Our dealers keep losing customers on wet and steep ground, where a tractor flattens the crop or gets stuck. I'd like a battery-powered spraying drone for them: a quadcopter that folds up and lifts 30 kg of liquid, about 600 a year. One person opens and folds it at the field's edge without tools. Folded, it has to fit in 1250 x 850 x 900 mm of a pickup's bed. With its battery in and the tank empty it may weigh 50 kg at most, so that two people can lift it.

It must run on the packs that the dealers already stock and charge: 14 cells, 51.8 V, 30 Ah, 600 A peak, 11.1 kg, 245 wide, 140 deep and 320 high, with a groove in each side and blade contacts under an overhanging head. I want 6 minutes of hover with a full tank and a fifth of the charge left, and 1.8 times the take-off weight in thrust for gusts. It should spray 16 L/min in all, let the pilot change the droplet size in flight, and report the flow and what is left in the tank. It has to keep to its rows within centimetres, hold its heading beside steel barns, follow the crop's height and see obstacles.

Expect 45 °C, dust, pesticide, fertiliser and a hose-down every evening; the electrics should be IP67. It should survive a landing at three times its full weight. Parts and assembly should stay under 5,000 euros without the battery. We assemble here, and have milling, turning, sheet metal, welding and printing in house. Outside we can get composites, forgings, castings of all sorts, plastics and rubber moulding, thermoforming, extrusions, springs, coating and circuit boards.

---

**What has to be lifted, and for how long**

I budget 39.7 kg with the battery, so 69.7 kg at take-off, or 684 N. Each rotor carries 171 N in hover. For gusts I size the structure for 353 N a rotor.

The pack is given, so hover time depends on the propeller. At 1092 mm, I estimate 7.4 N m at 2680 rpm for 171 N, which is 2.08 kW at the shaft. Four of them take 161 A at the pack's voltage, or 189 A at 85% efficiency, and 24 Ah lasts 7.6 minutes. A 762 mm propeller would fold more easily, but shaft power rises about as the diameter falls: 271 A and 5.3 minutes. That misses the target, so the large propeller stays, with two hinged blades.

The motor is a direct-drive outrunner, ordered for 8.5 N m at 45 °C and 15 N m peak. My sum of the pieces comes to 42.1 kg, and with a full tank that asks 7.4 × 72.1 / 69.7 = 7.7 N m in hover. A stator 18 mm long, rated for 7.5 N m, would fall 3% short, so this one is 21 mm long: 7.5 × 21 / 18 = 8.75 N m. At 92 rpm/V it gives about 0.104 N m/A, so the peak needs the controller's full 145 A. Two 6002 bearings carry the shaft; their static rating of some 2.8 kN is far above 353 N, and the dynamic 5.6 kN gives over 5,000 hours even at that thrust and 3800 rpm. Vanes in the bell draw air through the winding, which therefore stays open to the weather.

**Folding 742 mm arms beside a tank**

The rotors stand 742 mm from their folds. Arms that hang down would reach the ground: the lamp at the tip is 817 mm from a hinge that is at most 600 mm high. So the arms swing sideways along the body, rear ones forward and front ones back. On one level they would collide, since the hinges of a side are only 524 mm apart.

I slope both rails 11° down to the nose and lean the fold axes 7° to the tail. The two planes of folding are then 165 mm apart. The lower arm's blades lie up to about 123 mm above its tube's axis, and the upper tube's underside is at 140 mm. The rear arms open first, because their nozzles cross the front blades' way.

Folded, a motor stands 223 + 742 × sin 6° = 301 mm from the centreline. Hub, blade root and the rotor's lean bring that to about 377 mm.

**An arm that opens, yet feels solid**

353 N at 742 mm is 262 N m at the fold. The arm is a carbon tube, 50 by 47 mm. Where it leaves its socket the lever is 637 mm, and 225 N m over 2690 mm³ gives 84 MPa. An aluminium tube of that size would add 0.8 kg over four arms, and the motors have little hover torque to spare.

One long hinge pin would block the way of hose and leads. I use two short 10 mm shoulder screws, one above and one below, with the bundle passing between them. Their bushes are about 72 mm apart, so the bending alone puts 3.6 kN on each.

A lever and a link draw the arm against its stop and go 10° past dead centre, squeezing two polyurethane pads. A rotor leans 5.5° about its tube, so its thrust pushes a rear arm toward folding with 353 × sin 5.5° × 0.742 = 25 N m. I aim for 35 N m of preload. One turn of the link, which has two different threads, sets the latch by 0.25 mm. A spring catch holds the lever.

The open arm also twists its fork on the rail with about 172 N m. Four hollow dowels round the fork's M6 screws take this, 1.7 kN each, or 37 MPa in shear.

Fork, socket and lever are each one design used four times, 2,400 a year. Milled from solid they would use up much of the price target in machine time. I have them die-cast in A380 and machine only the bores and screw holes. Casting asks for draft, cored pockets and even ribs. The motor mount has a constant section, so it is cut from an extrusion.

**Holding a blade that pulls 7.8 kN**

I estimate that pull at 3800 rpm. The 42CrMo4 blade pin is held in the hub below and in a clamp plate above. At its tapped step, half the pull over 50 mm² gives 78 MPa, with 165 MPa in bending. Fibre-filled nylon alone should not carry the eye, so a 4 mm tang of 7075 sits on the bronze bush: 7800 / (14 × 4) = 139 MPa across its eye, before the hole's notch and fatigue, still to be worked out. The root is 12 mm thick, and in one shot it could hold voids. The blade is therefore moulded as a core and a skin of one PA66 with 30% carbon fibre, though the parts list still says PA6-GF30. Diagonal rotors turn the same way, for steering in yaw.

**Liquid, from sump to disc**

The tank is rotationally moulded HDPE with a 3 mm wall. At 600 a year that suits its faceted shape better than a costly blow mould. It rests on three load cells, and two screws in loose cups keep it from lifting out without taking its weight.

Each of two impeller pumps gives 10 L/min at 2.5 bar. They do not prime themselves, so they lie under the tank with their outlets up. Solenoid valves open first, and the tank's head floods the pumps. Without current the valves shut, and nothing siphons.

Fixed nozzles would set droplet size by pressure, and so tie it to flow. Spinning discs separate the two. At 8 L/min the tightest section, a single hole of 4.2 mm, sees 9.6 m/s, a dynamic pressure of 0.46 bar.

**Frame, legs and sensing**

Two extruded 6061 box rails and two folded trays make the frame, and cables run in the rails' middle cells. The skids are bent 25 by 2 mm tube. A landing at three times full weight, at 72.1 kg, puts 530 N on each of four feet. A rear foot stands 117 mm sideways and 66 mm lengthwise from its leg's top, which gives 71 N m at the most, or 92 MPa, even without the brace. If two feet take it all, that is 185 MPa, still under the 240 MPa yield of 6061-T6.

A satellite receiver with two antennas gives position and a heading that needs no compass. Front, rear, all-round and terrain radars and a camera watch the way. These, the flight controller and the pumps are bought complete.

**Power and wiring**

The battery slides on two guides onto a socket for 300 A, or 600 A for 30 s. Two potted copper bars feed a pair of 8 AWG leads to each controller, with no connector in the hinge. Flight controller and speed controllers have a CAN bus of their own. The two distribution boards lie under gasketed hoods, with each lead drawn through a rubber plate.

**Putting it together**

Trays and skids come first, then rails, forks and clips. The loom is plugged in before the hoods shut. Decks, modules and the finished tank follow, then the covers. The arms come next, rear ones first, with hose and leads drawn through as each is offered up, and the battery drops in last. To take an arm off, I undo the lugs and the signal plug under the controller's lid, the latch and the two fold pins, and on a rear arm also the nozzle's hose and lead.

**Against the brief**

- Payload, 30 kg: met on thrust, with 1380 N against 707 N. The tank's usable volume is to be measured.
- Volume, 600 a year: the processes suit it.
- Folded size: met, about 1100 x 755 x 820 mm within 1250 x 850 x 900.
- Mass, 50 kg: met on the 39.7 kg budget. My sum of the pieces is nearer 42.1 kg, which also passes but has to be weighed.
- Opening by one person without tools: levers and catches allow it; the hand force is to be tested.
- Dealers' battery: size, mass and voltage are met; the fit of grooves and contacts isn't shown until a pack is measured.
- Hover, 6 minutes: not shown yet. The charge lasts 7.6 minutes at the budget mass and about 7.2 at 42.1 kg, or 6.9 with 11 A more for the spray drives. Air at 45 °C, a tenth thinner, takes that to about 6.5, too close for an estimate. The motors are rated for 8.5 N m, and a full tank asks 7.7; to be tested at 45 °C.
- Thrust, 1.8 times: about 345 N a rotor gives 1.95 at 42.1 kg. In air at 45 °C, a tenth thinner, the same 3800 rpm gives only about 1.76, which misses. The rotors then need some 3850 rpm; whether the pack's voltage allows that at over 500 A has to be worked out, then tested.
- Flow, 16 L/min: the pumps are rated at 20; flow through the whole line is to be tested.
- Droplet size in flight: disc speed sets it, to be tested.
- Flow and contents: reported by a two-channel meter, load cells and a level sensor; their accuracy in flight is to be tested.
- Row keeping, heading, crop height and obstacles: equipment fitted, to be tested in the field.
- 45 °C, dust and chemicals: to be tested. I estimate 86 °C on the arm lamps' boards.
- IP67: to be tested. The motors' windings and the arm lamps' boards are open to the weather, so the windings are ordered impregnated with epoxy, and the boards need a clear polyurethane coating on both sides once their leads are soldered, which isn't in the model yet. The pumps, spray motors, flowmeter, level sensor, all-round radar, satellite antennas and battery socket are still to be ordered to IP67. The hose-down needs its own test, as IP67 doesn't cover jets.
- Hard landing: the skid tube passes by calculation; sockets and clamps are to be tested.
- Cost: not costed; it has to be priced against 5,000 euros before release. Repeated castings, moulded parts and bought electronics serve it.

These weak spots stay open. At 42.1 kg, hover with a full tank needs about 7.7 N m, which leaves the motors only a tenth to spare; if the heat test uses that up, the stator must grow. The blade's plastic may see 40 MPa at the bore at peak speed, so it needs a fatigue sum for warm, moist nylon and a spin test. The leaning rotors add yaw that the flight controller has to mix out. The controllers' main leads have no fuses, so a short there is left to the battery's own protection. With 600 A behind it, that can start a fire, so before release each plus lead needs a fuse close to the copper bar but outside its resin, where room must be made. It has to carry the controller's 145 A peak, since a quadcopter falls when one rotor stops, and to break the pack's short-circuit current at 58.8 V. This need is missed: the fuses' type, seal and place have still to be worked out, and the model lacks them.

design.py (build123d, millimetres) builds the pieces and their assembly, and ends with product, the parts list, where each made piece names the folder of its shop programs. Part 1 of 6:

FILE: design.py
"""T-M30 folding agricultural spraying quadcopter. x to its left, y to its tail, z up; drawn folded."""
import math
from functools import cache
from itertools import accumulate
from typing import NamedTuple

from build123d import *


CUT, ON_BASE = Mode.SUBTRACT, (Align.CENTER, Align.CENTER, Align.MIN)
UP, DOWN = (0, 0, 1), (0, 0, -1)
DRAFT, SEAT_DRAFT = 1.5, 0.6  # the second on faces that carry a screw head or slide
BLEND = {"cover": 1.2, "clip": 0.8, "bracket": 1, "guide": 1.5, "hood": 1, "shroud": 1, "dish": 0.8, "radome": 2}  # the mouldings' inside corners
SHUT_OFF = 3.5  # the lean of a face along which the halves of a mould or die shut on each other
SIDES = (1, -1)
CORNERS = {"rear left": (1, 1), "rear right": (-1, 1), "front left": (1, -1), "front right": (-1, -1)}

# Frame. Its own coordinates slope with the rails.
FRAME_Z, RAIL_SLOPE = 546, 11
RAIL_H, RAIL_W, RAIL_WALL, RAIL_WEB, RAIL_OUT, RAIL_END = 60, 20, 2.5, 25, 188, 312
RAIL_IN, RAIL_TOP, RAIL_FLANGE = RAIL_OUT - RAIL_W, RAIL_H / 2, 4  # the walls that take threads
SHEET, SHEET_R, DECK_T, THICK = 2.5, 3, 2, 3
CLINCH = {3: (4.2, 6.3, 1.5), 4: (5.4, 7.9, 2)}  # self-clinching nuts: hole, body and height
TRAY_START = {1: 236, -1: 212}
TRAY_HALF, TRAY_PORT, TRAY_DRAIN, END_PLATE, GROMMET_D = 164, 96, 100, 8, 20
CELL_PORT, FEED_PORT = 142, 219  # where leads enter the rail's middle cell
FRAME = Pos(0, 0, FRAME_Z) * Rot(RAIL_SLOPE, 0, 0)

# Folding joint. The fork's x points outward, its y away from the middle of the frame.
HINGE_X, HINGE_Y, HINGE_LEAN = 223, 267, 7
SPLAY, FOLD = 6, 125
FOLDED = SPLAY - 90
FORK_BACK, FORK_WALL = RAIL_OUT - HINGE_X, 9
FORK_GAP, FORK_TOP, WING_GAP, WING_TOP, CHEEK = 33, 43, 24.6, 33.8, 4
FORK_SCREWS = [(v, w) for v in (-16, 22) for w in (-17, 17)]
DOWEL_D, DOWEL_BORE, DOWEL_SEAT = 10, 6.5, 4  # a hollow dowel round each fork screw takes the arm's twist into the rail
DOWEL_L, DOWEL_PROUD, DOWEL_PLAY = 23, 3.4, 0.1  # it ends 0.6 short of its seat's floor and 0.4 short of the end plate
WINDOW_V, WINDOW_D, LINER_L = 3, 24, 12  # cable way through fork, rail and tray
RAIL_WINDOW_D = WINDOW_D + 0.5  # the liners are tight in fork and end plate, and pass the rail with play
BUSH_D, BUSH_L, BUSH_SEAT = 12, 6, 38.8
PIN_D, PIN_L, THRUST_WASHER, LEVER_PIN_D, LEVER_PIN_SEAT = 10, 16, (20, 1), 6, 22  # the shoulders take the shear, not the threads
# The fold has a short pin above and another below, so that hose and leads cross its axis. Each takes 4 kN at peak thrust, 115 MPa in its boss.
PIN_SEAT, PIN_THREAD, PIN_BOSS, PIN_BOSS_END, PIN_RIB = 24, (8, 11), 19.6, 12.4, (10.4, 21.4)
TUBE_D, TUBE_BORE, TUBE_START = 50, 47, 35
SOCKET_R, SOCKET_BACK, SOCKET_END, SOCKET_TOP, SOCKET_ROOM = 28, 25, 105, 32, 23
COLLAR_R, COLLAR_START, SOCKET_SLIT, SLIT_START, SOCKET_FLANGE = 30.5, 72, 1, 62, 8
SOCKET_SCREWS = [(80, -35.5), (97, -35.5)]
PEG_D, ROOT_PEG, TIP_PEGS = 4, (51, 29.5), (-32, 26)  # at each end two screws reach into holes in the tube, clock it and keep it in
STOP_FACE = 27.35
STOP_PAD, STOP_PAD_AT, STOP_PAD_PROUD = (18, 7.5, 3), (26, 28), 0.5  # the spring of the latch, let into the socket's stop face
LEVER_PIVOT, LUG, LUG_R = (70, 43), (80, 44), 7.5  # along and beside the open arm
LEVER_ARM, LINK_D, LINK_GAP, LINK_END, LINK_NUTS = 92, 6, 3.3, 4, (14, 17)
LINK_L, OVER_CENTRE = LEVER_ARM - math.dist(LEVER_PIVOT, LUG), 1.2  # the link is set to reach dead centre at the stop; the knee bends that far beyond
BARREL_D, BARREL_L, LINK_THREADS = 10, 21, {"lug": (0.75, 14), "knee": (1, 28)}  # pitch and length: a turn of the link sets the latch by 0.25
LEVER_HALF, LEVER_CHEEK, LEVER_WEB, LEVER_WALL = 24, 16.3, 10, 3
CATCH, CATCH_AT, CATCH_SEAT = [(31, 0), (66, 0), (66, 6.4), (54.5, 9.6)], (96, 35), 4
CATCH_W, CATCH_T, CATCH_SLOT = 9, 0.5, (18, 40, 1.5, 12.9)
CLIP_Y, CLIP_FOOT, CLIP_SCREWS = 71, 56, [(y, z) for y in (-23, 23) for z in (-23, 23)]  # drawn in from the corners to clear the rail's flanges
CLIP_W, CLIP_R, CLIP_WALL, CLIP_REACH, CLIP_PLATE, CLIP_RIB = 26, 31, 4, 27, 3.3, (3, 6)
PAD_W, PAD_LIP, PAD_GRIP = 16, 2, 0.3

# Propulsion. Origin on the tube under the rotor, x outboard.
ARM_L, MOTOR_ROLL = 742, 5.5  # left and right rotors lean opposite ways; the flight controller's mixer allows for the yaw of this
MOUNT_X, MOUNT_R, MOUNT_TOP, MOUNT_BOX, MOUNT_WING, MOUNT_PLATE = (-45, 55), 28, 41, 21.5, 38, 4
MOUNT_EAR, MOUNT_SLIT, MOUNT_FOOT, MOUNT_BOTTOM, MOUNT_EAR_END, WING_END = 7, 1.5, 15, -41, 37, 27
MOUNT_WINDOWS, MOUNT_WINDOW = (-19, 17), (21, 32, 5.5)
MOUNT_CAP_T, MOUNT_CAP_GRIP, MOUNT_CAP_LEAD = 5, 0.25, 0.6
MOUNT_CLAMPS, MOUNT_CLAMP_Z = (-35, -6, 20), -32.5
MOTOR_SCREWS = [(x, y) for x in (-18, 18) for y in (-33, 33)]
TUBE_END = 42
MOTOR_D, RING_Z, RING_BORE = 120, (52, 80), 116
STATOR_D, STATOR_BORE, STATOR_Z, STATOR_SLOTS, MAGNETS = 111, 40, (55, 76), 36, 42
BEARING_BORE, BEARING_D, BEARING_W, BEARING_Z = 15, 32, 9, (41, 67)  # ISO 15 size 6002
BASE_TOP, BASE_LIP, BASE_BOSS = 78, 28, 50
SPACERS, SPACER_L = {"outer": (BASE_LIP, BEARING_D - 0.1), "inner": (BEARING_BORE + 0.1, 19)}, BEARING_Z[1] - BEARING_Z[0] - BEARING_W
BELL_TOP, BELL_PLATE, BELL_R, BELL_RIM, BELL_SLOTS, BELL_BOSS = 92, 3, 55, 83.5, 20, 24
SHAFT_END, SHAFT_HEAD, SHAFT_PRESS, SHAFT_TAP = BEARING_Z[0] + 0.3, (18, 3), 15.04, (6, 13)
BELL_SPIGOT, BELL_STOCK, WIDE_WASHER = 3.5, 0.5, (6.4, 18, 1.6)
HUB_SCREWS = [(x, y) for x in (-12, 12) for y in (-19, 19)]
PIVOT, HUB_PLATE, HUB_TOP, WASHER_T, ROOT_T, ROOT_D, PLATE_T = 45, 4, 104, 1.5, 12, 42, 4
PIVOT_D, PIVOT_L, WASHER_D, BLADE_BUSH = 12, 16, 25, 16
# A blade's pin is pressed into the hub from below and fits the clamp plate, in double shear: 78 MPa in its step and 165 in bending at 3800 rpm.
PIVOT_HEAD, PIVOT_STEP, PIVOT_TAP, HUB_BOSS = (16, 2.5), 10, (6, 13), 24
PLATE_RIB, PLATE_LEDGE, PLATE_WELL = 4, 2, 14.5  # the clamp plate's raised middle, in whose wells the screws' heads lie
BLADE_Z = HUB_TOP + WASHER_T + ROOT_T / 2
PLATE_Z, SPRING_Z = HUB_TOP + PIVOT_L, HUB_TOP + 2 * WASHER_T + ROOT_T
PROPELLER_D = 1092
# Blade of 14 inches pitch: distance from the pivot, leading edge across and up, chord, pitch angle, share of the root's blunt section, thickness.
# A pair lifts 170 N at 2670 rpm with 7.4 N m, and about 345 N at 3800 rpm with 15 N m.
# The blade is solid, and pulls 7.8 kN at that speed. It is stiff enough in twist to beyond 5000 rpm.
BLADE_ROWS = [(4, 20, 0, 40, 0, 1, 11.4), (30, 20, 0, 40, 0, 1, 11.4), (50, 19, 0.4, 48, 4, 0.9, 11.2), (84, 19, 4, 74, 17, 0.15, 10.2), (120, 21, 5, 84, 18.5, 0, 9.4),
              (200, 20, 5, 77, 13, 0, 8.4), (300, 18, 4.5, 63, 9.3, 0, 6.8), (400, 15, 4, 49, 7.2, 0, 4.8), (PROPELLER_D / 2 - PIVOT, 11, 3, 34, 5.9, 0, 2.6)]
BLADE_LAND, BLADE_CAMBER, BLADE_SWING = 1, 0.027, (133, 124)  # it swings that far ahead and back before it meets the hub
# Along the chord: the thickness of the foil, whose mass lies well forward, and that of the root.
BLADE_SHAPE = [(0, 0, 0), (0.04, 0.44, 0.6), (0.12, 0.9, 0.96), (0.26, 1, 1), (0.45, 0.76, 1), (0.62, 0.48, 1), (0.8, 0.24, 0.98), (0.94, 0.07, 0.72), (1, 0, 0)]
# So that its thick root has no voids, it is moulded in two shots of one material: a core, and a skin that fuses to it
CORE_SKIN, CORE_END, CORE_D, CORE_T, CORE_PIP, CORE_PIPS = 2.7, 440, 36, 6.2, 4, (11, 15, 20, 24)  # pips at these sections centre the core in the second mould
CORE_SHAPE = [(0, 0, 0), (0.04, 0.38, 0.62), (0.1, 0.72, 0.95), (0.2, 0.95, 1), (0.35, 1, 1), (0.67, 0.7, 1), (0.8, 0.44, 1), (0.9, 0.22, 0.95), (0.96, 0.09, 0.62), (1, 0, 0)]
CORE_GATE_X, GATE_SIZE = 0.4 - CORE_D / 2, 2.2  # a flat behind the eye takes the core's gate
CORE_SPAN, CORE_THICKEST = (0.07, 0.62, 0.93), 0.26  # on the chord: where it starts, and where it ends in the foil and in the root
# An aluminium tang on the bush carries the pull past the eye; the core's plastic runs through its holes.
TANG_D, TANG_T, TANG_END, TANG_KEYS = 30, 4, (45, 10), [(x, s * y, d) for x, y, d in ((16, 6, 7), (25.5, 5.5, 7), (34, 4.5, 5)) for s in SIDES]
TANG_PIN = (40, 0, 4)  # a pin of the first mould clocks the tang by this hole, which the skin then fills
# As stowed: the hub's turn, and each blade's swing from straight out.
STOWED = {"rear left": (3, 86, -101), "rear right": (-3, 101, -86), "front left": (-10, 107, -80), "front right": (10, 80, -107)}
# Diagonal rotors turn the same way, as a quadcopter needs to steer.
CLOCKWISE = {"rear left": True, "rear right": False, "front left": False, "front right": True}
ESC_X, ESC_HALF, ESC_Z = (-194, -85), 27, (27, 58)
STRAP_SCREWS, STRAP_TOP, STRAP_EAR, STRAP_WALL = [(x, y) for x in (-158, -112) for y in (-33, 33)], 19, 4, 2.5
CABLE_HOLE_X, CABLE_HOLE_D, LEAD_D, HOSE_NOTCH = -74, 20, 10.5, (42, 6)  # the nozzle's plug passes the lead's holes
# The arm's leads end on screw terminals under the controller's cover; their lugs pass every hole on the way.
ESC_TERMINAL_Y, ESC_TERMINAL_Z, ESC_LID_Z, ESC_LID_SCREWS, ESC_SEAL_Z = 13.5, 47, 52, [(-72, -22), (-72, 22)], (21, 34)
ESC_LANES = {"plus": (0, 4), "minus": (0, -4), "signal": (-6.3, 0), "lamp": (6.3, 0)}  # in the hole
LEAD_PLUG = (10, 54, 4.5)  # an M8 in-line plug screwed to its socket: across, long, and the lead
HOSE_D, POWER_D, GUARD_L = 10, 6, (30, 54)  # polyurethane hose 10 x 8; silicone wire 8 AWG; the hose's short and long guards
LENS_WALL, LENS_L, LENS_SPIGOT, LENS_SCREW_X = 2, 20, 11, 49
LAMP_BOARD, LAMP_BOARD_X, LAMP_BOARD_Z, BOARD_T, BOARD_CORNER = (34, 18), 63, 6, 1.6, 3

# Nozzle, in the same coordinates.
NOZZLE_X, FEED_X, FEED_LOOP_X = 5, 30, 47
BRACKET_SCREWS, BRACKET_T, BRACKET_END, STALK_PIN_Z, STALK_PIN_HALF = [(x, y) for x in (-19, 31) for y in (-10.5, 10.5)], 4, -84, -72, 17.3
STALK_D, STALK_TOP, STALK_DOME, STALK_END, NOZZLE_WALL = 28, -48, -185, -216, 2.5
HOUSING_D, HOUSING_FLOOR, HOUSING_SCREW_R, HOUSING_SCREW_Z = 54, -267, 23.5, -211
SPRAY_MOTOR, SPRAY_SHAFT, SPRAY_SCREW_R = (36, 40), 5, 12.5
SHROUD_D, SHROUD_TOP, SHROUD_RIM, SHROUD_WALL, SHROUD_HUB = 92, -274, -286, 2, 19
DISC_D, DISC_FACE, DISC_FLOOR, DISC_HUB, DISC_VANES = 62, -288, -291, -277, 24
UNION_Z, INLET_R, INLET_L, INLET_SEAT, SPOUT_R, SPOUT_TOP, SPOUT_END = (-98, -170), 33.3, 27, 8, 22.3, -233, -279
SPOUT_RING, SPOUT_GLAND, SPOUT_BOSS, SPOUT_HOLE = (7, 1.5), (10.9, 1.15), 13.6, 7.4  # an O-ring, squeezed by 23%, seals the spout on the shroud
DISH_R, DISH_FLOOR, DISH_WALL, DISH_JETS, DISH_SEAT = 28.2, -284, 1.6, (6, 9, 2.4), -274  # the jets' number, radius and bore

# Landing gear. The skid's corners are y and z in a plane that leans outward.
SKID_D, SKID_WALL, SKID_R, SKID_LEAN, SKID_X, SKID_Z = 25, 2, 45, 12, 144.5, 20
LEG_Y, LEG_TOP, LEG_SOCKET, LEG_FLANGE = {1: 266, -1: -241}, 14, 85, 7
SKID_CORNERS = [(-335, 152), (-300, SKID_Z), (-202, SKID_Z), (-101, 105), (192, 105), (298, SKID_Z), (398, SKID_Z), (399, 266)]
LEG_SCREWS = [(x, y) for x in (-26, 9) for y in (-18, 35)]
LEG_EAR, LEG_CLAMPS, LEG_VENT = (7.5, 21), (-64, -78), 20.5
FOOT_Y, FOOT_L, FOOT_SCREW_Z = (-241, 333), 36, 20
TEE_DOWN, TEE_L, TEE_PIVOT, TEE_SCREWS, TEE_GAP, TEE_TOP = {1: 278, -1: 262}, 50, 40, [(22, -14), (22, 14)], 2.5, 8.5
BRACE_D, BRACE_WALL, BRACE_START, BRACE_SLEEVE, BRACE_SCREW = 22, 1.5, 19, 50, 30

# Tank. Each facet is given by three corners on the left side, or by one corner and its normal.
TANK_WALL, TANK_R, TANK_RIM, TANK_HALF, TANK_FRONT, TANK_BACK, TANK_TOP = 3, 8, 6, 182, -260, 128, 750
TANK_NOSE, TANK_BROW, TANK_SHOULDER = (87, TANK_FRONT, 629), (61, -240, 670), (TANK_HALF, -162, 570)
TANK_LEDGE = ((0, 0, 589), (0, 0.194, -1))
TANK_UPPER = [((0, 0, TANK_TOP), UP), ((TANK_HALF, 0, 600), (1, 0, 0)), ((0, TANK_BACK, 600), (0, 1, 0)), ((0, TANK_FRONT, 600), (0, -1, 0)),
              ((66, -66, TANK_TOP), (66, 76, TANK_TOP), (166, -46, 724)), ((166, -46, 724), (166, 100, 724), (TANK_HALF, 0, 706)),
              (TANK_BROW, (0, -240, 670), (0, -66, TANK_TOP)), (TANK_BROW, (0, -240, 670), TANK_NOSE), (TANK_BROW, (147, -98, 732), TANK_NOSE),
              (TANK_NOSE, TANK_SHOULDER, (TANK_HALF, -108, 678)), (TANK_NOSE, TANK_SHOULDER, (TANK_HALF, -162, 500)),
              ((0, 88, TANK_TOP), (60, 88, TANK_TOP), (0, TANK_BACK, 722)), ((TANK_HALF, 106, 600), (160, TANK_BACK, 600), (160, TANK_BACK, 700)), TANK_LEDGE]
TANK_LOWER = [((0, 0, 630), (0, -0.194, 1)), ((160, 0, 580), (160, 100, 599), (146, 0, 400)), ((0, 124, 560), (0, 1, 0)),
              ((0, -174, 545), (60, -174, 545), (0, -161, 385)), ((0, -148, 374), (60, -148, 374), (0, -10, 423)),
              ((0, -10, 423), (60, -10, 423), (0, 124, 522))]
TANK_WAIST = [((0, 0, 612), (0, -0.194, 1)), ((166, 0, 589), (1, 0.194, -1)), ((177, 0, 600), (1, 0, 0)), ((0, -181, 554), (0, -0.8, -1)), ((0, -196, 570), (0, -1, 0)),
              ((0, 100, 600), (0, 1, 0)), ((0, 0, 560), (0, 0.194, -1)), ((177, -157, 570), (0.72, -0.7, 0))]
TANK_PANEL = [((0, 0, 600), (0, -0.194, 1)), ((162, 0, 580), (162, 100, 599), (148, 0, 400)), ((0, -94, 500), (0, -1, 0)), ((0, 30, 500), (0, 1, 0)),
              ((0, -77, 416), (60, -77, 416), (0, 30, 470))]
TANK_BAND = [((TANK_HALF + 1.5, 0, 658), (1, 0, 0)), ((TANK_HALF + 1.5, 106.6, 658), (1, 1, 0)), ((0, TANK_BACK - 1, 658), (0, 1, 0)), ((0, 45, 658), (0, -1, 0)),
             ((0, 0, 642), DOWN), ((0, 0, 674), UP)]  # round each rear corner
TANK_GROOVE = [((0, 0, 732), DOWN), ((30, 0, 732), (30, 100, 732), (66, 0, 752)), ((0, 0, 800), UP), ((0, -200, 0), (0, -1, 0)), ((0, 200, 0), (0, 1, 0))]
TANK_CREASE, TANK_STEP = (172, 111, 626), (157, -173, 558)  # inside, the melt fills a crease behind each rear seat and rounds a step under the waist
NECK_TILT = 12
NECK = Pos(116, 4, 786) * Rot(0, NECK_TILT, 0)  # the top of the cap
NECK_D, NECK_BORE, NECK_Z, NECK_RIM, NECK_THREAD = 140, 120, -38, -5, (154, 3)
NECK_MOUTH, NECK_LEDGE, NECK_LIP, NECK_RELIEF, NECK_THREAD_Z = 136, -34, 149, 145, (-18.5, -30)
CAP_R, CAP_H, CAP_WALL, CAP_LUG, CAP_LUGS, VENT_D, VENT_TURN = 80.5, 30, 3, 86.5, 10, 12, 42
CAP_DISH, CAP_CORE, CAP_MINOR, CAP_BORE_END, CAP_THREAD_END = -12, 150, 150.75, -9, -18.5  # the dish ends above the thread
GASKET, GASKET_Z = (132, 152.6, 3), NECK_RIM - 1  # closed-cell sponge, squeezed by a third
GASKET_GROOVE, GROOVE_Z = 153, GASKET_Z - 0.3  # its edge is tucked into a groove of the cap
VENT_FACE, VENT_HOLES, UMBRELLA = -4, (6, 9.8, 3), (30, 4)  # the holes' number, radius and bore; the valve's skirt and stem
OUTLET = Location(Plane((0, -98, 414), x_dir=(1, 0, 0), z_dir=(0, 0.857, -0.515)))
OUTLET_THREAD, OUTLET_BORE, OUTLET_L, OUTLET_FLANGE, TEE_Z, PUMP_X = (33.25, 2.309), 22, 26, (42, 5), 70, 44  # ISO 228 G1
OUTLET_RELIEF, OUTLET_CHAMFER = (29.8, 10), 1.5
METER = Location(Plane((0, 74.7, 485.6), x_dir=(1, 0, 0), z_dir=(0, 99, -134)))
METER_SCREWS, METER_BOSS, METER_PILOT, METER_PORT, PUMP_TURN, PUMP_PORT = (-42, 42), (14, 10), 2.3, (23, 42, 11), 70, (18, 44)
METER_ELBOW, PUMP_GLAND = (46, -33), (86, 34)
VALVE_X, VALVE_HALF, VALVE_COIL, VALVE_SCREWS = 116, 26, (22, 10), [(-21, -10), (21, -10)]  # a solenoid valve in line with each of the meter's outlets
LEVEL_AT, LEVEL_BOSS, LEVEL_THREAD = (-132, 408), (22, 8), 12
SUCTION_D, SUCTION_BORE, SUCTION_R, SUCTION_GAP = 23, 17, 18, 5
# A keeper screw stands 7 deep in a cup that is sunk into the tank, with 4 of play round it, 8 to the cup's floor and 7 from cup to rail.
# The wall moves out by 3 at the most, and the moulding strays by 1.6.
KEEPER_AT, KEEPER_L, KEEPER_FLANGE, KEEPER_CUP = (-20, -20), 35, (28, 2.5), (20, 14, 12.5, 3)  # in the frame; the cup's outside, bore, depth and floor
SEAT_HALF, SEAT_FLARE, SEAT_R = 12.3, 35, 3  # the vees that centre the tank on its load cells
CELL_H, CELL_X, CELL_REAR, CELL_FRONT, CELL_SCREWS = 40, 176, 103, -242, (-22, 22)

# Covers. A crown is an arc through three points, swept along a direction.
COVER_WALL, COVER_R, COVER_HALF = 2.5, 5, 186
NOSE_TIP, NOSE_CHIN, NOSE_CHEEK = (79, -481, 535), (72, -441, 433), (138, -417, 540)
NOSE_CROWNS = [((0, -481, 545), (0, -367, 610), (0, -259, 638), (1, 0, 0)), ((76, -481, 545), (90, -367, 610), (103, -259, 638), (50, 0, -40)),
               ((138, -417, 551), (146, -320, 580), (152, -226, 592), (40, 0, -16))]
NOSE_FACETS = [((COVER_HALF, -161, 500), (COVER_HALF, -161, 400), (183, -380, 500)), (NOSE_TIP, (0, -481, 535), NOSE_CHIN),
               ((0, -441, 433), (60, -441, 433), (0, -300, 415)), ((0, -120, 0), (0, 1, 0))]
NOSE_CHEEKS = [[(NOSE_TIP, NOSE_CHEEK, (124, -404, 433))],
               [(NOSE_CHEEK, (176, -403, 540), (176, -402, 515)), ((138, -417, 518), (176, -403, 518), (150, -380, 433)), ((175, -403, 518), (184, -386, 518), (168, -364, 433))]]
NOSE_VALLEY = [((0, -481, 542), (0, -367, 604), (0, -259, 627), (1, 0, 0)), ((60, -481, 542), (56, -367, 604), (53, -259, 627), (16, 0, 10))]
KEEL = Pos(0, -350, 399) * Rot(-SEAT_DRAFT, 0, 0)  # the underside of the nose
KEEL_FACETS = [((0, -409, 399), (60, -409, 399), (0, -417, 430)), ((92, -300, 399), (88, -400, 399), (112, -300, 425)),
               ((60, -409, 399), (89, -380, 399), (66, -417, 430)), ((0, 0, 450), UP), ((0, -200, 0), (0, 1, 0))]
CAMERA_Z, CAMERA, CAMERA_Y, CAMERA_LAMPS = 464, (96, 30), (-468, -398), (-33, 33)
RADOME_Y, RADOME_D, RADOME_Z, RADOME_TOP, RADOME_WALL = -404, 74, 607, 686, 2
RADOME_PORT, RADOME_GATE_Z = 14, RADOME_Z + 1  # the base is gated on a sunk web in its cable hole, which is drilled out
TAIL_PULL, WING_Z, ANTENNA, ANTENNA_TOP, COAX_Y = 12, 670, (157, 265), 733, 14
TAIL_FACETS = [((0, 0, WING_Z), UP), ((COVER_HALF, 300, 530), (COVER_HALF, 200, 550), (184, 300, 648)), ((184, 200, 647), (184, 300, 647), (168, 300, WING_Z)),
               ((0, 157, 606), (60, 157, 606), (0, 169, 652)), ((0, 169, 652), (60, 169, 652), (0, 200, WING_Z)),
               ((0, 305, WING_Z), (60, 305, WING_Z), (0, 400, 652)), ((0, 406, 648), (60, 406, 648), (0, 386, 527)),
               ((184, 366, 640), (90, 405, 640), (COVER_HALF, 346, 527)), ((0, 0, 480), DOWN)]
HUMP_CROWNS = [((0, 270, 685), (0, 345, 679), (0, 404, 663), (1, 0, 0))]
HUMP_FACETS = [((66, 300, 684), (66, 400, 665), (96, 300, 664)), ((100, 300, 650), (100, 400, 630), (102, 300, 560)), ((0, 412, 648), (60, 412, 648), (0, 392, 527)),
               ((0, 403, 665), (60, 403, 665), (0, 412, 648)), ((0, 228, 0), (0, -1, 0)), ((0, 0, 490), DOWN)]
TAIL_BOTTOM = 524
FRONT_RADAR = Pos(0, -390, 396) * Rot(-17, 0, 0)  # top of its back
REAR_RADAR = Pos(0, 370, 514) * Rot(0, 0, 180) * Rot(-17, 0, 0)
RADAR, RADAR_SCREWS = (86, 22, 82), [(-33, -70), (33, -70)]
KEEL_SCREWS, TERRAIN_SCREWS, TERRAIN_Y, KEEL_PORT = [(-25, -14), (25, -14)], (-36, 36), 24, (-72, 8)
TERRAIN_TILT, LINK_ANTENNA, LINK_AT = 16, (12, 50, 2), (-342, 500)  # the terrain radar looks ahead of the front brace

BATTERY, BATTERY_Y, BATTERY_Z, BATTERY_BODY = (245, 140, 320), 131, 412, 90
GUIDE_Y, GUIDE_W, GUIDE_Z, GUIDE_DEPTH, GUIDE_WALL = BATTERY_Y + BATTERY_BODY / 2, 42, (500, 606), 50.5, 3
GUIDE_SCREWS = [(y, z) for y in (-6, 6) for z in (560, 598.5)]
GUIDE_LEAD = (3, 10)  # its top edge leads the battery in
DECK_SCREWS, DECK_TONGUE = [(x, y) for x in (-176, 176) for y in (-225, -295)], (118, -378)
MODULE_Y, MODULES = -333, {"RTK module": (-74, 76), "Flight controller": (0, 62), "Receiver": (74, 76)}
MODULE_L, MODULE_FOOT = 76, 4
REAR_DECK_Z, REAR_DECK_HALF, FLANGE_SCREWS, FLANGE_SCREW_Z = 647.5, 104, (-85, 85), 12
COVER_SCREWS = [(-82, 243), (82, 243)]
BRACKET_HALF, HANGER_X, HANGER_Z, CAMERA_SCREWS = 63, {1: 30, -1: 56}, {1: -10, -1: 16}, (-30, 30)
# The plugs along the two long edges of each board: x and y of their middles.
POWER_PLUGS = {"supply": (-50, 17), "trunk": (-8, 20), "rear radar": (30, 20), "left nozzle": (52, -19), "right nozzle": (-52, -19), "left rotor": (54, 20), "right rotor": (-26, -20)}
SPRAY_PLUGS = {"right rotor": (-56, 30), "flowmeter": (-42, 30), "right cell": (-28, 30), "front cell": (-14, 30), "left cell": (0, 30), "level sensor": (14, 30), "left rotor": (28, 30), "trunk": (50, 29),
               "right pump": (-56, -29), "scanning radar": (-39, -30), "front radar": (-26, -30), "terrain radar": (-13, -30), "camera": (0, -30),
               "RTK module": (13, -30), "flight controller": (26, -30), "receiver": (39, -30), "left pump": (56, -29), "right valve": (-29, 22), "left valve": (-6, 22)}
PLUGS, HEAVY_PLUGS = {1: POWER_PLUGS, -1: SPRAY_PLUGS}, ("supply", "trunk", "nozzle", "pump")
# A hood on a sponge gasket seals each board to its tray. The leads plug straight into the board, and leave by a rubber plate in each end of the hood.
HOOD_TOP, HOOD_WALL, HOOD_GAP, HOOD_GASKET, HOOD_WASHER = 33.6, 2, 1, (3.5, 3, 2), 0.8  # the gasket's width, and its thickness free and fitted
SEAL_T, SEAL_LIP, SEAL_TAPER, SEAL_SQUEEZE, SEAL_ROWS, SEAL_MARGIN = 5, 2, 2, 0.6, (23, 18), 11
# The leads in each plate, by the hood's end of the frame and the plate's side, from the tail forward: their diameters.
LEADS = {(1, 1): {"left rotor": 4, "rear radar": 3.5, "left trunk": 6, "left nozzle": 4},
         (1, -1): {"plus supply": 3, "minus supply": 3, "right trunk": 6, "right rotor": 4, "right nozzle": 4},
         (-1, 1): {"left trunk": 6, "right cell": 3, "front cell": 3, "left rotor": 4, "level sensor": 3.5, "left valve": 3, "left pump": 4.5, "flight controller": 4, "receiver": 3},
         (-1, -1): {"left cell": 3, "right trunk": 6, "right rotor": 4, "flowmeter": 3.5, "right valve": 3, "right pump": 4.5, "camera": 3, "terrain radar": 3,
                    "front radar": 3, "scanning radar": 3, "RTK module": 3}}
SEALS = {"Left power seal": (1, 1), "Right power seal": (1, -1), "Left spray seal": (-1, 1), "Right spray seal": (-1, -1)}
PLUG_Y, PLUG_H, PLUG_SCREWS, POST_X, BAR_Z = 251, 30, (-52, 52), 20, 630
BAR, BAR_LUGS, BAR_STAY = (85, 24, 5), (14, 26, 38, 50, 62), (74, 6)  # a nylon screw and spacer hold each bar's far end to the deck
POTTING_Y, POTTING_Z, FEED_FUSE = (235, 275), 619, (11, 40)  # resin closes the bars, posts and lugs in, 3 deep at the least
PCB, PCB_LIFT, PCB_Y = {1: (150, 56), -1: (150, 76)}, 5.5, {1: 274, -1: -262}
PCB_HOLES = {end: [(s * (x / 2 - 5), t * (y / 2 - 5)) for s in SIDES for t in SIDES] for end, (x, y) in PCB.items()}
PITCH = {3: 0.5, 4: 0.7, 5: 0.8, 6: 1, 8: 1.25, 12: 1}


class Bore(NamedTuple):
    """A hole that is drilled from "at" on the surface; kind is clear, tap, ream, clinch, standoff, or blind if it doesn't go through."""
    at: tuple
    along: tuple
    d: float
    depth: float
    kind: str = "clear"
    sink: float = 0
    pitch: float = 0


def spot(place, x=0, y=0, z=0):
    """A point of that place, in the coordinates that the place is given in."""
    return (place * Pos(x, y, z)).position


def heading(place, x=0, y=0, z=0):
    return (spot(place, x, y, z) - place.position).normalized()


def facing(at, way):
    """The place of a screw whose head stands on "at" and looks that way."""
    return Location(Plane(Vector(at), z_dir=Vector(way)))


def slope(degrees):
    return math.tan(math.radians(degrees))


def turned(point, degrees):
    return tuple(Vector(*point).rotate(Axis.Z, degrees))[:2]


def outline(points, radius=0):
    """A flat polygon; a third number in a point rounds that corner."""
    with BuildSketch() as shape:
        Polygon(*[p[:2] for p in points], align=None)
        for p in points:
            if r := p[2] if len(p) > 2 else radius:
                fillet(shape.vertices().sort_by_distance((*p[:2], 0))[0], r)
    return shape.sketch


def oblong(x0, x1, y0, y1, radius=0):
    return outline([(x0, y0), (x1, y0), (x1, y1), (x0, y1)], radius)


def prism(sketch, start, end, draft=0, on=Plane.XY):
    """The sketch, laid on that plane, from one height to another; it narrows on the way by the draft."""
    solids = [Solid.extrude(f, (0, 0, abs(end - start))) for f in sketch.faces()]
    if draft:
        solids = [s.draft([f for f in s.faces() if abs(f.normal_at().Z) < 0.5], Plane.XY, draft) for s in solids]
    return Part([on.location * Pos(0, 0, start) * (s if end > start else s.mirror(Plane.XY)) for s in solids])


def peg(at, d, start, end, draft=0, on=Plane.XY):
    """A round boss or core pin, d across at its start."""
    foot, length = Plane((*at, start), z_dir=UP if end > start else DOWN), abs(end - start)
    return on.location * (Solid.make_cone(d / 2, d / 2 - length * slope(draft), length, foot) if draft else Solid.make_cylinder(d / 2, length, foot))


def lathe(points, at=(0, 0)):
    """A body of revolution about an upright axis, from radius and height."""
    with BuildPart() as body:
        revolve(Pos(*at) * (Plane.XZ * outline(points)), Axis((*at, 0), UP))
    return body.part


def drill(bores):
    """Cuts the holes in the part that is being built."""
    tools = []
    for b in bores:
        mouth = Plane(Vector(b.at) - Vector(b.along).normalized(), z_dir=Vector(b.along))
        tools.append(Solid.make_cylinder(b.d / 2, b.depth + (1 if b.kind == "blind" else 2), mouth))
        if b.kind == "blind":
            tools.append(Solid.make_cone(b.d / 2, 0, 0.3 * b.d, mouth.offset(b.depth + 1)))
        if b.sink:
            tools.append(Solid.make_cone(b.sink / 2 + 1, b.d / 2, (b.sink - b.d) / 2 + 1, mouth))
    add(tools, mode=CUT)


def drilled(blank, bores):
    with BuildPart() as piece:
        add(blank)
        drill(bores)
    return piece.part


def inside_corners(part, least=45):
    """The edges along which two faces meet in a hollow corner of that many degrees or more."""
    first, corners = {}, ShapeList()
    for face in part.faces():
        for edge in face.edges():
            middle = edge @ 0.5
            normal = face.normal_at(middle)
            other = first.setdefault(edge, normal)
            if other.cross(normal).dot(edge % 0.5) > 0 and other.get_angle(normal) > least:
                corners.append(edge)
    return corners


def facet(corners, inside):
    """The plane of a facet, its normal pointing away from the inside."""
    a, b, *c = map(Vector, corners)
    normal = ((b - a).cross(c[0] - a) if c else b).normalized()
    return Plane(a, z_dir=normal if normal.dot(a - Vector(inside)) > 0 else -normal)


def crown(row, inset=0):
    """The cylinder under a crown."""
    *points, way = map(Vector, row)
    way = way.normalized()
    arc = Edge.make_three_point_arc(*(p - way * p.dot(way) for p in points))
    seam = arc.arc_center - arc.position_at(0.5)
    return Solid.make_cylinder(arc.radius - inset, 2400, Plane(arc.arc_center - way * 1200, x_dir=seam, z_dir=way))


def faceted(facets, inside, radius, inset=0, crowns=()):
    """A convex body, alike on both sides, with its edges rounded to that radius; inset gives the room within a wall."""
    body = Solid.make_box(1400, 1400, 1400, Plane((-700, -700, -100)))
    for corners in facets:
        plane = facet(corners, inside).offset(-radius)
        for side in SIDES if abs(plane.z_dir.X) > 1e-6 else (1,):
            origin, normal = (Vector(side * v.X, v.Y, v.Z) for v in (plane.origin, plane.z_dir))
            body = body.split(Plane(origin, z_dir=normal), Keep.BOTTOM)
    for row in crowns:
        for side in SIDES if row[3][2] else (1,):
            body = (body & crown([(side * x, y, z) for x, y, z in row], radius)).solid()
    return body.offset_3d([], radius - inset, kind=Kind.ARC)


def folded_strip(path, half, thickness):
    """A strip of sheet across x, bent along a middle line of y and z."""
    points = [Vector(p) for p in path]
    ways = [(b - a).normalized() for a, b in zip(points, points[1:])]
    faces = {s: [] for s in SIDES}
    for k, point in enumerate(points):
        before, after = ways[max(k - 1, 0)], ways[min(k, len(ways) - 1)]
        mitre = (before + after).rotate(Axis.Z, 90) / (1 + before.dot(after))
        turn = before.cross(after).Z
        for s in SIDES:
            corner = point + mitre * s * thickness / 2
            faces[s].append((corner.X, corner.Y, 0 if abs(turn) < 1e-6 else SHEET_R + thickness * (turn * s < 0)))
    return prism(outline(faces[1] + faces[-1][::-1]), -half, half, on=Plane.YZ)


# Places of the four arms

def fork_place(corner):
    side, end = CORNERS[corner]
    return Location(Plane(spot(FRAME, side * HINGE_X, end * HINGE_Y), x_dir=(side, 0, 0), z_dir=heading(Rot(-HINGE_LEAN, 0, 0), z=side * end)))


FORK = {c: fork_place(c) for c in CORNERS}
SOCKET = {c: FORK[c] * Rot(0, 0, FOLDED) for c in CORNERS}
MOTOR = {c: SOCKET[c] * Rot(90 - 90 * s * e + s * MOTOR_ROLL, 0, 0) * Pos(ARM_L, 0, 0) for c, (s, e) in CORNERS.items()}
ROTOR = {c: MOTOR[c] * Rot(0, 0, STOWED[c][0]) for c in CORNERS}
PIVOTS = {c: [ROTOR[c] * Pos(0, s * PIVOT, 0) for s in SIDES] for c in CORNERS}
BLADES = {c: [p * Rot(0, 0, s * 90 + swing) * Pos(0, 0, BLADE_Z) for p, s, swing in zip(PIVOTS[c], SIDES, STOWED[c][1:])] for c in CORNERS}
REAR = list(CORNERS)[:2]

# The latch is a four-bar: fork, lever, link and socket. At dead centre the arm has squeezed its pads flat to the stop.
# Ten degrees past it the lever lies on the tube, hooked by its catch, and the pads preload the joint with 35 N m. Shutting takes 25 N.
LEVER_AT, LUG_AT = Vector(turned(LEVER_PIVOT, FOLDED + FOLD)), Vector(turned(LUG, FOLDED))
SPAN = LUG_AT - LEVER_AT
LEVER_TURN = math.degrees(math.atan2(SPAN.Y, SPAN.X) + math.acos((SPAN.length ** 2 + LEVER_ARM ** 2 - LINK_L ** 2) / (2 * SPAN.length * LEVER_ARM)))
KNEE_AT = LEVER_AT + Vector(turned((LEVER_ARM, 0), LEVER_TURN))
LATCH_SHUT = -math.degrees(math.acos((LEVER_ARM ** 2 + LINK_L ** 2 - SPAN.length ** 2) / (2 * LEVER_ARM * LINK_L))) - OVER_CENTRE  # the knee's travel
LEVER = {c: FORK[c] * Pos(LEVER_AT) * Rot(0, 0, LEVER_TURN) for c in CORNERS}
LINK = {c: FORK[c] * Location(Plane(LUG_AT, x_dir=KNEE_AT - LUG_AT, z_dir=UP)) for c in CORNERS}
# A clip stands square to its rail, where the folded tube passes at a slant.
CLIP_SLANT = RAIL_SLOPE + HINGE_LEAN
CLIP_RISE = (HINGE_Y - CLIP_Y) * slope(CLIP_SLANT)
CLIP_X = HINGE_X + math.hypot(HINGE_Y - CLIP_Y, CLIP_RISE) * slope(SPLAY)
CLIP = {c: FRAME * Location(Plane((side * CLIP_X, end * CLIP_Y, end * CLIP_RISE), x_dir=(side, 0, 0), z_dir=(0, 0, end))) for c, (side, end) in CORNERS.items()}


def in_frame(place, x=0, y=0, z=0):
    return spot(FRAME.inverse() * place, x, y, z)


# Places of the landing gear

def on_skid(y, z, side=1):
    normal, origin = heading(FRAME * Rot(0, -SKID_LEAN, 0), x=1), spot(FRAME, SKID_X, 0, -RAIL_TOP)
    return Vector(side * (origin.X - (normal.Y * (y - origin.Y) + normal.Z * (z - origin.Z)) / normal.X), y, z)


def leg_place(side, end):
    """On the tray's underside; z runs up the leg and y away from the middle of the frame."""
    top = spot(FRAME, side * SKID_X, LEG_Y[end], -RAIL_TOP)
    up = (top - on_skid(*SKID_CORNERS[-(end > 0)], side)).normalized()
    return Location(Plane(top, x_dir=Vector(0, end, 0).cross(up), z_dir=up))


def tee_place(side, end):
    """y runs along the leg and x toward the other leg."""
    up, across = heading(leg_place(side, end), z=1), Vector(-side, 0, 0)
    inward = (across - up * across.dot(up)).normalized()
    return Location(Plane(spot(leg_place(side, end), z=-TEE_DOWN[end]), x_dir=inward, z_dir=inward.cross(up) * -side))


def skid_points(side):
    return [spot(leg_place(side, -1), z=-LEG_TOP), *(on_skid(y, z, side) for y, z in SKID_CORNERS), spot(leg_place(side, 1), z=-LEG_TOP)]


LEG = {c: leg_place(*CORNERS[c]) for c in CORNERS}
TEE = {c: tee_place(*CORNERS[c]) for c in CORNERS}
BRACE_END = {c: Location(Plane(spot(TEE[c], TEE_PIVOT), x_dir=(-s, 0, 0), z_dir=heading(TEE[c], z=1))) for c, (s, e) in CORNERS.items()}
BRACE_L = {e: round(2 * (BRACE_END[c].position.X - BRACE_START) - 0.4, 1) for c, (s, e) in CORNERS.items() if s > 0}
SKID = {s: FRAME * Pos(s * SKID_X, 0, -RAIL_TOP) * Rot(0, -s * SKID_LEAN, 0) for s in SIDES}
SKID_PATH = [spot(SKID[1].inverse(), *p) for p in skid_points(1)]

FEET = [Location(Plane(on_skid(y, SKID_Z, s), x_dir=(on_skid(y + 1, SKID_Z, s) - on_skid(y, SKID_Z, s)) * s, z_dir=UP)) for s in SIDES for y in FOOT_Y]
CELLS = [FRAME * Pos(CELL_X, CELL_REAR, RAIL_TOP), FRAME * Pos(-CELL_X, CELL_REAR, RAIL_TOP), FRAME * Pos(0, CELL_FRONT, RAIL_TOP + DECK_T)]
GUIDES = [Pos(s * RAIL_IN, GUIDE_Y, 0) * Rot(0, 0, 90 + 90 * s) for s in SIDES]
ANTENNAS = [Pos(s * ANTENNA[0], ANTENNA[1], WING_Z) * Rot(0, 0, 90 - 90 * s) for s in SIDES]
PUMPS = [OUTLET * Pos(0, 0, TEE_Z) * Rot(PUMP_TURN, 0, 0) * Rot(0, 0, 90 - 90 * s) * Pos(PUMP_X, 0, 0) for s in SIDES]
BARS = [Pos(s * POST_X, PLUG_Y, BAR_Z) * Rot(0, 0, 90 - 90 * s) for s in SIDES]
END_PLATES = [FRAME * Plane.YZ.offset(x).location for x in (RAIL_IN - END_PLATE, -RAIL_IN)]
GROMMETS = [*(FRAME * facing((s * TRAY_PORT, PCB_Y[e], -RAIL_TOP), DOWN) for s, e in CORNERS.values()),
            *(FRAME * facing((s * RAIL_IN, y, 0), (-s, 0, 0)) for y in (FEED_PORT, CELL_PORT) for s in SIDES)]
LINERS = [FORK[c] * facing((x, WINDOW_V, 0), (way, 0, 0)) for c in CORNERS for x, way in ((FORK_BACK + FORK_WALL, 1), (FORK_BACK - RAIL_W - END_PLATE, -1))]
FRONT_DECK = FRAME * Pos(0, 0, RAIL_TOP)
TERMINALS = [Pos(s * (POST_X + x), PLUG_Y, BAR_Z) * Rot(0, 180, 0) for s in SIDES for x in BAR_LUGS]
BAR_STAYS = [Pos(s * (POST_X + BAR_STAY[0]), PLUG_Y + BAR_STAY[1], BAR_Z) for s in SIDES]
ARM_TERMINALS = [place for n, place in enumerate(TERMINALS) if n % len(BAR_LUGS)]
BOARDS = {e: FRAME * Pos(0, PCB_Y[e], SHEET - RAIL_TOP + PCB_LIFT) for e in SIDES}
BOARD_POSTS = [BOARDS[e] * Pos(*p) for e in SIDES for p in PCB_HOLES[e]]
VALVES = [METER * Pos(s * VALVE_X, 0, 0) for s in SIDES]
METER_FEET = [*(METER * Pos(x, 0, 0) for x in METER_SCREWS), *(valve * Pos(*p) for valve in VALVES for p in VALVE_SCREWS)]
LOWER_SIDE = facet(TANK_LOWER[1], (0, 0, 520))
LEVEL = facing(Axis((0, *LEVEL_AT), (1, 0, 0)).intersect(LOWER_SIDE), LOWER_SIDE.z_dir)
PANEL_SIDE = facet(TANK_PANEL[1], (0, 0, 520))
NOSE_SIDE = facet(NOSE_FACETS[0], (0, -300, 500)).offset(-COVER_WALL)
LINK_ANTENNAS = [Location(Plane((s * Axis((0, *LINK_AT), (1, 0, 0)).intersect(NOSE_SIDE).X, *LINK_AT), x_dir=UP, z_dir=(-s * NOSE_SIDE.z_dir.X, -NOSE_SIDE.z_dir.Y, 0))) for s in SIDES]
KEEPER = Axis(spot(FRAME, 0, *KEEPER_AT), (1, 0, 0)).intersect(PANEL_SIDE)
KEEPERS = [facing((s * KEEPER.X, KEEPER.Y, KEEPER.Z), (s * PANEL_SIDE.z_dir.X, PANEL_SIDE.z_dir.Y, PANEL_SIDE.z_dir.Z)) for s in SIDES]


# Frame

def rail_section():
    """An extruded box of three cells. Cables run in the middle one; a fork screw that crosses it lies in its dowel."""
    with BuildSketch() as section:
        RectangleRounded(RAIL_H, RAIL_W, 1.5)
        RectangleRounded(RAIL_WEB, RAIL_W - 2 * RAIL_WALL, 1, mode=CUT)
        cell = RAIL_TOP - RAIL_FLANGE - RAIL_WEB / 2 - 1.5
        with GridLocations(2 * (RAIL_TOP - RAIL_FLANGE) - cell, 1, 2, 1):
            RectangleRounded(cell, RAIL_W - 2 * RAIL_FLANGE, 1, mode=CUT)
    return section.sketch


def corner_holes(end):
    """y and z of a fork's screws, and of its cable way, in the frame."""
    place = FORK["rear left" if end > 0 else "front left"]
    return [tuple(in_frame(place, 0, v, w))[1:] for v, w in FORK_SCREWS], tuple(in_frame(place, 0, WINDOW_V))[1:]


def rail_holes(side):
    outer, inner, way = side * RAIL_W / 2, -side * RAIL_W / 2, (-side, 0, 0)
    holes = []
    for end in SIDES:
        screws, window = corner_holes(end)
        holes += [Bore((outer, *p), way, DOWEL_D, RAIL_W, "ream") for p in screws] + [Bore((outer, *window), way, RAIL_WINDOW_D, RAIL_W)]
        holes += [Bore((outer, end * CLIP_Y + y, z), way, 4, RAIL_FLANGE, "tap") for y, z in CLIP_SCREWS]
    holes += [Bore((inner, *tuple(in_frame(GUIDES[0], 0, y, z))[1:]), (side, 0, 0), 4, RAIL_FLANGE, "tap") for y, z in GUIDE_SCREWS]
    holes.append(Bore((outer, *KEEPER_AT), way, 6, RAIL_W, "tap"))
    tops = [(CELL_X, CELL_REAR + y) for y in CELL_SCREWS] + [(x, y) for x, y in DECK_SCREWS if x > 0]
    holes += [Bore((side * (x - RAIL_IN - RAIL_W / 2), y, RAIL_TOP), DOWN, 4, RAIL_FLANGE, "tap") for x, y in tops]
    return holes + [Bore((inner, y, 0), (side, 0, 0), GROMMET_D, RAIL_WALL) for y in (CELL_PORT, FEED_PORT)]


def make_rail(side):
    with BuildPart() as rail:
        extrude(Plane.ZX * rail_section(), RAIL_END, both=True)
        drill(rail_holes(side))
    return rail.part


def tray_span(end):
    return sorted((end * TRAY_START[end], end * RAIL_END))


def leg_screw_points(side, end):
    return [(side * (SKID_X + x), LEG_Y[end] + end * y) for x, y in LEG_SCREWS]


def tray_holes(end):
    floor, holes = -RAIL_TOP, []
    for side in SIDES:
        holes += [Bore((*p, floor), UP, 5.5, SHEET) for p in leg_screw_points(side, end)]
        holes += [Bore((side * TRAY_PORT, PCB_Y[end], floor), UP, GROMMET_D, SHEET), Bore((side * TRAY_DRAIN, tray_span(end)[0] + 9, floor), UP, 5, SHEET)]
    holes += [Bore((x, PCB_Y[end] + y, floor), UP, CLINCH[3][0], SHEET, "standoff") for x, y in PCB_HOLES[end]]
    holes += [Bore((s * HANGER_X[end], end * RAIL_END, HANGER_Z[end]), (0, -end, 0), CLINCH[4][0], SHEET, "clinch") for s in SIDES]
    if end > 0:
        holes += [Bore((x, y, FLANGE_SCREW_Z), (0, way, 0), 4.5, SHEET) for x in FLANGE_SCREWS for y, way in zip(tray_span(end), SIDES)]
    return holes


def tray_path(end):
    (y0, y1), half = tray_span(end), SHEET / 2
    return [(y0 + half, RAIL_TOP), (y0 + half, half - RAIL_TOP), (y1 - half, half - RAIL_TOP), (y1 - half, RAIL_TOP)]


def make_tray(end):
    """The cross member: a channel with a plate welded into each end."""
    with BuildPart() as tray:
        add(folded_strip(tray_path(end), TRAY_HALF, SHEET))
        drill(tray_holes(end))
    return tray.part


def end_plate_outline(end):
    (y0, y1), gap = tray_span(end), SHEET + 0.1
    with BuildSketch() as flat:
        add(outline([(y0 + gap, SHEET - RAIL_TOP, 3), (y1 - gap, SHEET - RAIL_TOP, 3), (y1 - gap, RAIL_TOP, 1), (y0 + gap, RAIL_TOP, 1)]))
        with Locations(corner_holes(end)[1]):
            Circle(WINDOW_D / 2, mode=CUT)
    return flat.sketch


def end_plate_holes(end):
    return [Bore((*p, END_PLATE), DOWN, 6, END_PLATE, "tap") for p in corner_holes(end)[0]]


def make_end_plate(end):
    with BuildPart() as plate:
        extrude(end_plate_outline(end), END_PLATE)
        drill(end_plate_holes(end))
    return plate.part


def fork_gap():
    """The room between the fork's cheeks. Its step is the stop of the open arm."""
    inner = FORK_BACK + FORK_WALL
    flare = lambda half: outline([(inner, -half), (60, -half - (60 - inner) * slope(SEAT_DRAFT)), (60, half + (60 - inner) * slope(SEAT_DRAFT)), (inner, half)])
    stop = [turned(p, FOLDED + FOLD) for p in ((-40, SOCKET_R + 1), (8, SOCKET_R + 1), (14, STOP_FACE), (110, STOP_FACE))]
    with BuildPart() as high:
        add(prism(flare(FORK_GAP), -110, 60, on=Plane.XZ))
        add(prism(outline([*stop, (80, -70), (-60, -70)]), -50, 50), mode=Mode.INTERSECT)
    with BuildPart() as gap:
        add(prism(flare(WING_GAP - 0.5), -110, 60, on=Plane.XZ))
        add(prism(outline([(inner, -70), (inner, 45), (9, 74), (4, 81), (4, 120), (80, 120), (80, -70)]), -50, 50), mode=Mode.INTERSECT)
        add(high.part)
    return gap.part


FORK_HOLES = [*(Bore((0, 0, s * BUSH_SEAT), (0, 0, -s), BUSH_D, BUSH_L, "ream") for s in SIDES),
              *(Bore((LEVER_AT.X, LEVER_AT.Y, s * WING_TOP), (0, 0, -s), LEVER_PIN_D, 9.5, "ream") for s in SIDES),
              *(Bore((FORK_BACK + FORK_WALL, v, w), (-1, 0, 0), 6.6, FORK_WALL, sink=13.44) for v, w in FORK_SCREWS),
              Bore((FORK_BACK, WINDOW_V, 0), (1, 0, 0), WINDOW_D, FORK_WALL)]
DOWEL_SEATS = [Bore((FORK_BACK, v, w), (1, 0, 0), DOWEL_D + DOWEL_PLAY, DOWEL_SEAT, "blind", sink=DOWEL_D + 0.7) for v, w in FORK_SCREWS]


def fork_pockets():
    """The back is cored out, to a rib through each pair of screws."""
    pockets = [oblong(-37, -26, -34, 34, 2), *(oblong(-6, 12, s * 16, s * 30, 2) for s in SIDES)]
    corners = [prism(oblong(15, 23.5, s * 26, s * 31, 1.5), FORK_BACK, FORK_BACK + FORK_WALL - 1, 3, Plane.YZ) for s in SIDES]
    return [prism(p, FORK_BACK, FORK_BACK + FORK_WALL - CHEEK, 3, Plane.YZ) for p in pockets] + corners


@cache
def fork_casting():
    cheek = outline([(-38, -42), (10, -36, 30), (35, -14, 20), (38, 18, 12), (12, 55, 5), (-38, 12)])
    wing = outline([(-38, 7), (14, 52), (41, 79, 11), (25, 96, 10), (-38, 42)])
    ribbed = [[(-29, -37), (-2, -33), (-8, -12), (-29, -17)], [(2, -32), (17, -27), (29, -14), (12, -7), (4, -13), (-4, -13)], [(-29, -13), (-12, -8), (-13, 5), (-29, 8)],
              [(31, -10), (33, 15), (29, 21), (13, 5), (14, -3)], [(27, 24), (11, 47), (-1, 36), (3, 14), (10, 9)], [(-5, 33), (-28, 12), (-11, 9), (-1, 14)]]
    wing_ribbed = [[(-30, 25), (-30, 43), (-15, 55), (-8, 44)], [(-4, 47), (-12, 58), (5, 73), (8, 58)], [(12, 59), (9, 75), (13, 78), (18, 69), (22, 68)]]
    with BuildPart() as fork:
        for s in SIDES:
            add(prism(cheek, 0, s * FORK_TOP, DRAFT))
            add(prism(wing, 0, s * WING_TOP, DRAFT))
        split(bisect_by=Plane.YZ.offset(FORK_BACK), keep=Keep.TOP)
        add([fork_gap(), *fork_pockets()], mode=CUT)
        for s in SIDES:
            add([prism(outline(p, 1), s * FORK_TOP, s * (FORK_GAP + CHEEK), 3) for p in ribbed], mode=CUT)
            add([prism(outline(p, 1), s * WING_TOP, s * (WING_GAP + CHEEK), 3) for p in wing_ribbed], mode=CUT)
            add(peg((0, 0), 19.4, s * FORK_TOP, s * BUSH_SEAT, 3), mode=CUT)
            add(peg((0, 0), BUSH_D - 1, s * BUSH_SEAT, s * FORK_GAP, 2), mode=CUT)
    return fork.part


def make_hinge_fork():
    return drilled(fork_casting(), FORK_HOLES + DOWEL_SEATS)


def pin_bosses():
    """One under each cheek, with a ridge where the two slides meet."""
    r, rise = PIN_BOSS / 2, PIN_BOSS * slope(SEAT_DRAFT)
    side = outline([(-2 * r, PIN_BOSS_END + rise), (0, PIN_BOSS_END), (2 * r, PIN_BOSS_END + rise), (2 * r, SOCKET_TOP), (-2 * r, SOCKET_TOP)])
    boss = peg((0, 0), PIN_BOSS, 0, SOCKET_TOP) & prism(side, -r - 1, r + 1, on=Plane.XZ)
    return [boss, boss.mirror(Plane.XY)]


def behind_bosses(height):
    return prism(oblong(-PIN_RIB[0], PIN_RIB[0], -height, height), TUBE_START, 0, SEAT_DRAFT, Plane.YZ)


def socket_root_room():
    """The open root, through which hose and leads pass between the two pins; a flat rib ties each boss to the tube's sleeve."""
    plan = outline([(-40, -34), (14, -34), (14, -22), (TUBE_START - 2, -21), (TUBE_START - 2, 21), (14, 22), (14, 34), (-40, 34)])
    room = prism(plan, -30, 30) & prism(oblong(-40, 40, -SOCKET_ROOM - 0.6, SOCKET_ROOM + 0.6), -40, TUBE_START, SEAT_DRAFT, Plane.YZ)
    return room - behind_bosses(SOCKET_TOP) - pin_bosses()


def socket_core():
    """The tube's seat as cast, the slit of its clamp, and the room up to the pins' bosses."""
    seat = peg((0, 0), TUBE_D - 0.6, SOCKET_END + 1, TUBE_START - 2, SEAT_DRAFT, Plane.YZ)
    slit = prism(oblong(-45, -20, -SOCKET_SLIT - 0.2, SOCKET_SLIT + 0.2), SOCKET_END + 1, SLIT_START, SEAT_DRAFT, Plane.YZ)
    return seat + slit + (behind_bosses(PIN_RIB[1]) - pin_bosses())


def stop_pad_notch():
    (length, height, thick), (x, z) = STOP_PAD, STOP_PAD_AT
    floor = STOP_FACE + STOP_PAD_PROUD - thick - (SOCKET_TOP - z) * slope(SEAT_DRAFT)
    return prism(oblong(x - length / 2 - 1, x + length / 2 + 1, floor, 40, 0.8), SOCKET_TOP, z - height / 2 - 0.2, SEAT_DRAFT)


def make_stop_pad():
    length, height, thick = STOP_PAD
    return prism(oblong(-length / 2, length / 2, -height / 2, height / 2, 1), 0, thick)


STOP_PADS = [Pos(STOP_PAD_AT[0], STOP_FACE + STOP_PAD_PROUD - STOP_PAD[2], s * STOP_PAD_AT[1]) * Rot(s * SEAT_DRAFT - 90, 0, 0) for s in SIDES]


def lug_slot():
    x, floor = LUG[0], CATCH_AT[1] + 3.4
    return prism(oblong(x - 20, x + 20, -LINK_GAP - 0.3, LINK_GAP + 0.3), -floor - 22, -floor, SEAT_DRAFT, Plane.XZ)


SOCKET_SEAT = [(TUBE_D / 2 + 0.8, SOCKET_END), (TUBE_D / 2, SOCKET_END - 0.8), (TUBE_D / 2, TUBE_START - 1)]
SOCKET_HOLES = [*(Bore((*p, SOCKET_FLANGE), DOWN, 5.5, SOCKET_FLANGE - SOCKET_SLIT) for p in SOCKET_SCREWS),
                *(Bore((*p, -SOCKET_FLANGE), UP, 5, SOCKET_FLANGE - SOCKET_SLIT, "tap") for p in SOCKET_SCREWS),
                *(Bore((ROOT_PEG[0], 0, s * ROOT_PEG[1]), (0, 0, -s), PEG_D, ROOT_PEG[1] - TUBE_D / 2, "tap") for s in SIDES),
                Bore((*CATCH_AT, CATCH_SEAT), DOWN, 4, 2 * CATCH_SEAT, "tap"),
                *(Bore((0, 0, s * PIN_SEAT), (0, 0, -s), PIN_THREAD[0], PIN_SEAT - PIN_BOSS_END, "tap") for s in SIDES), Bore((*LUG, 10), DOWN, BARREL_D, 20, "ream")]
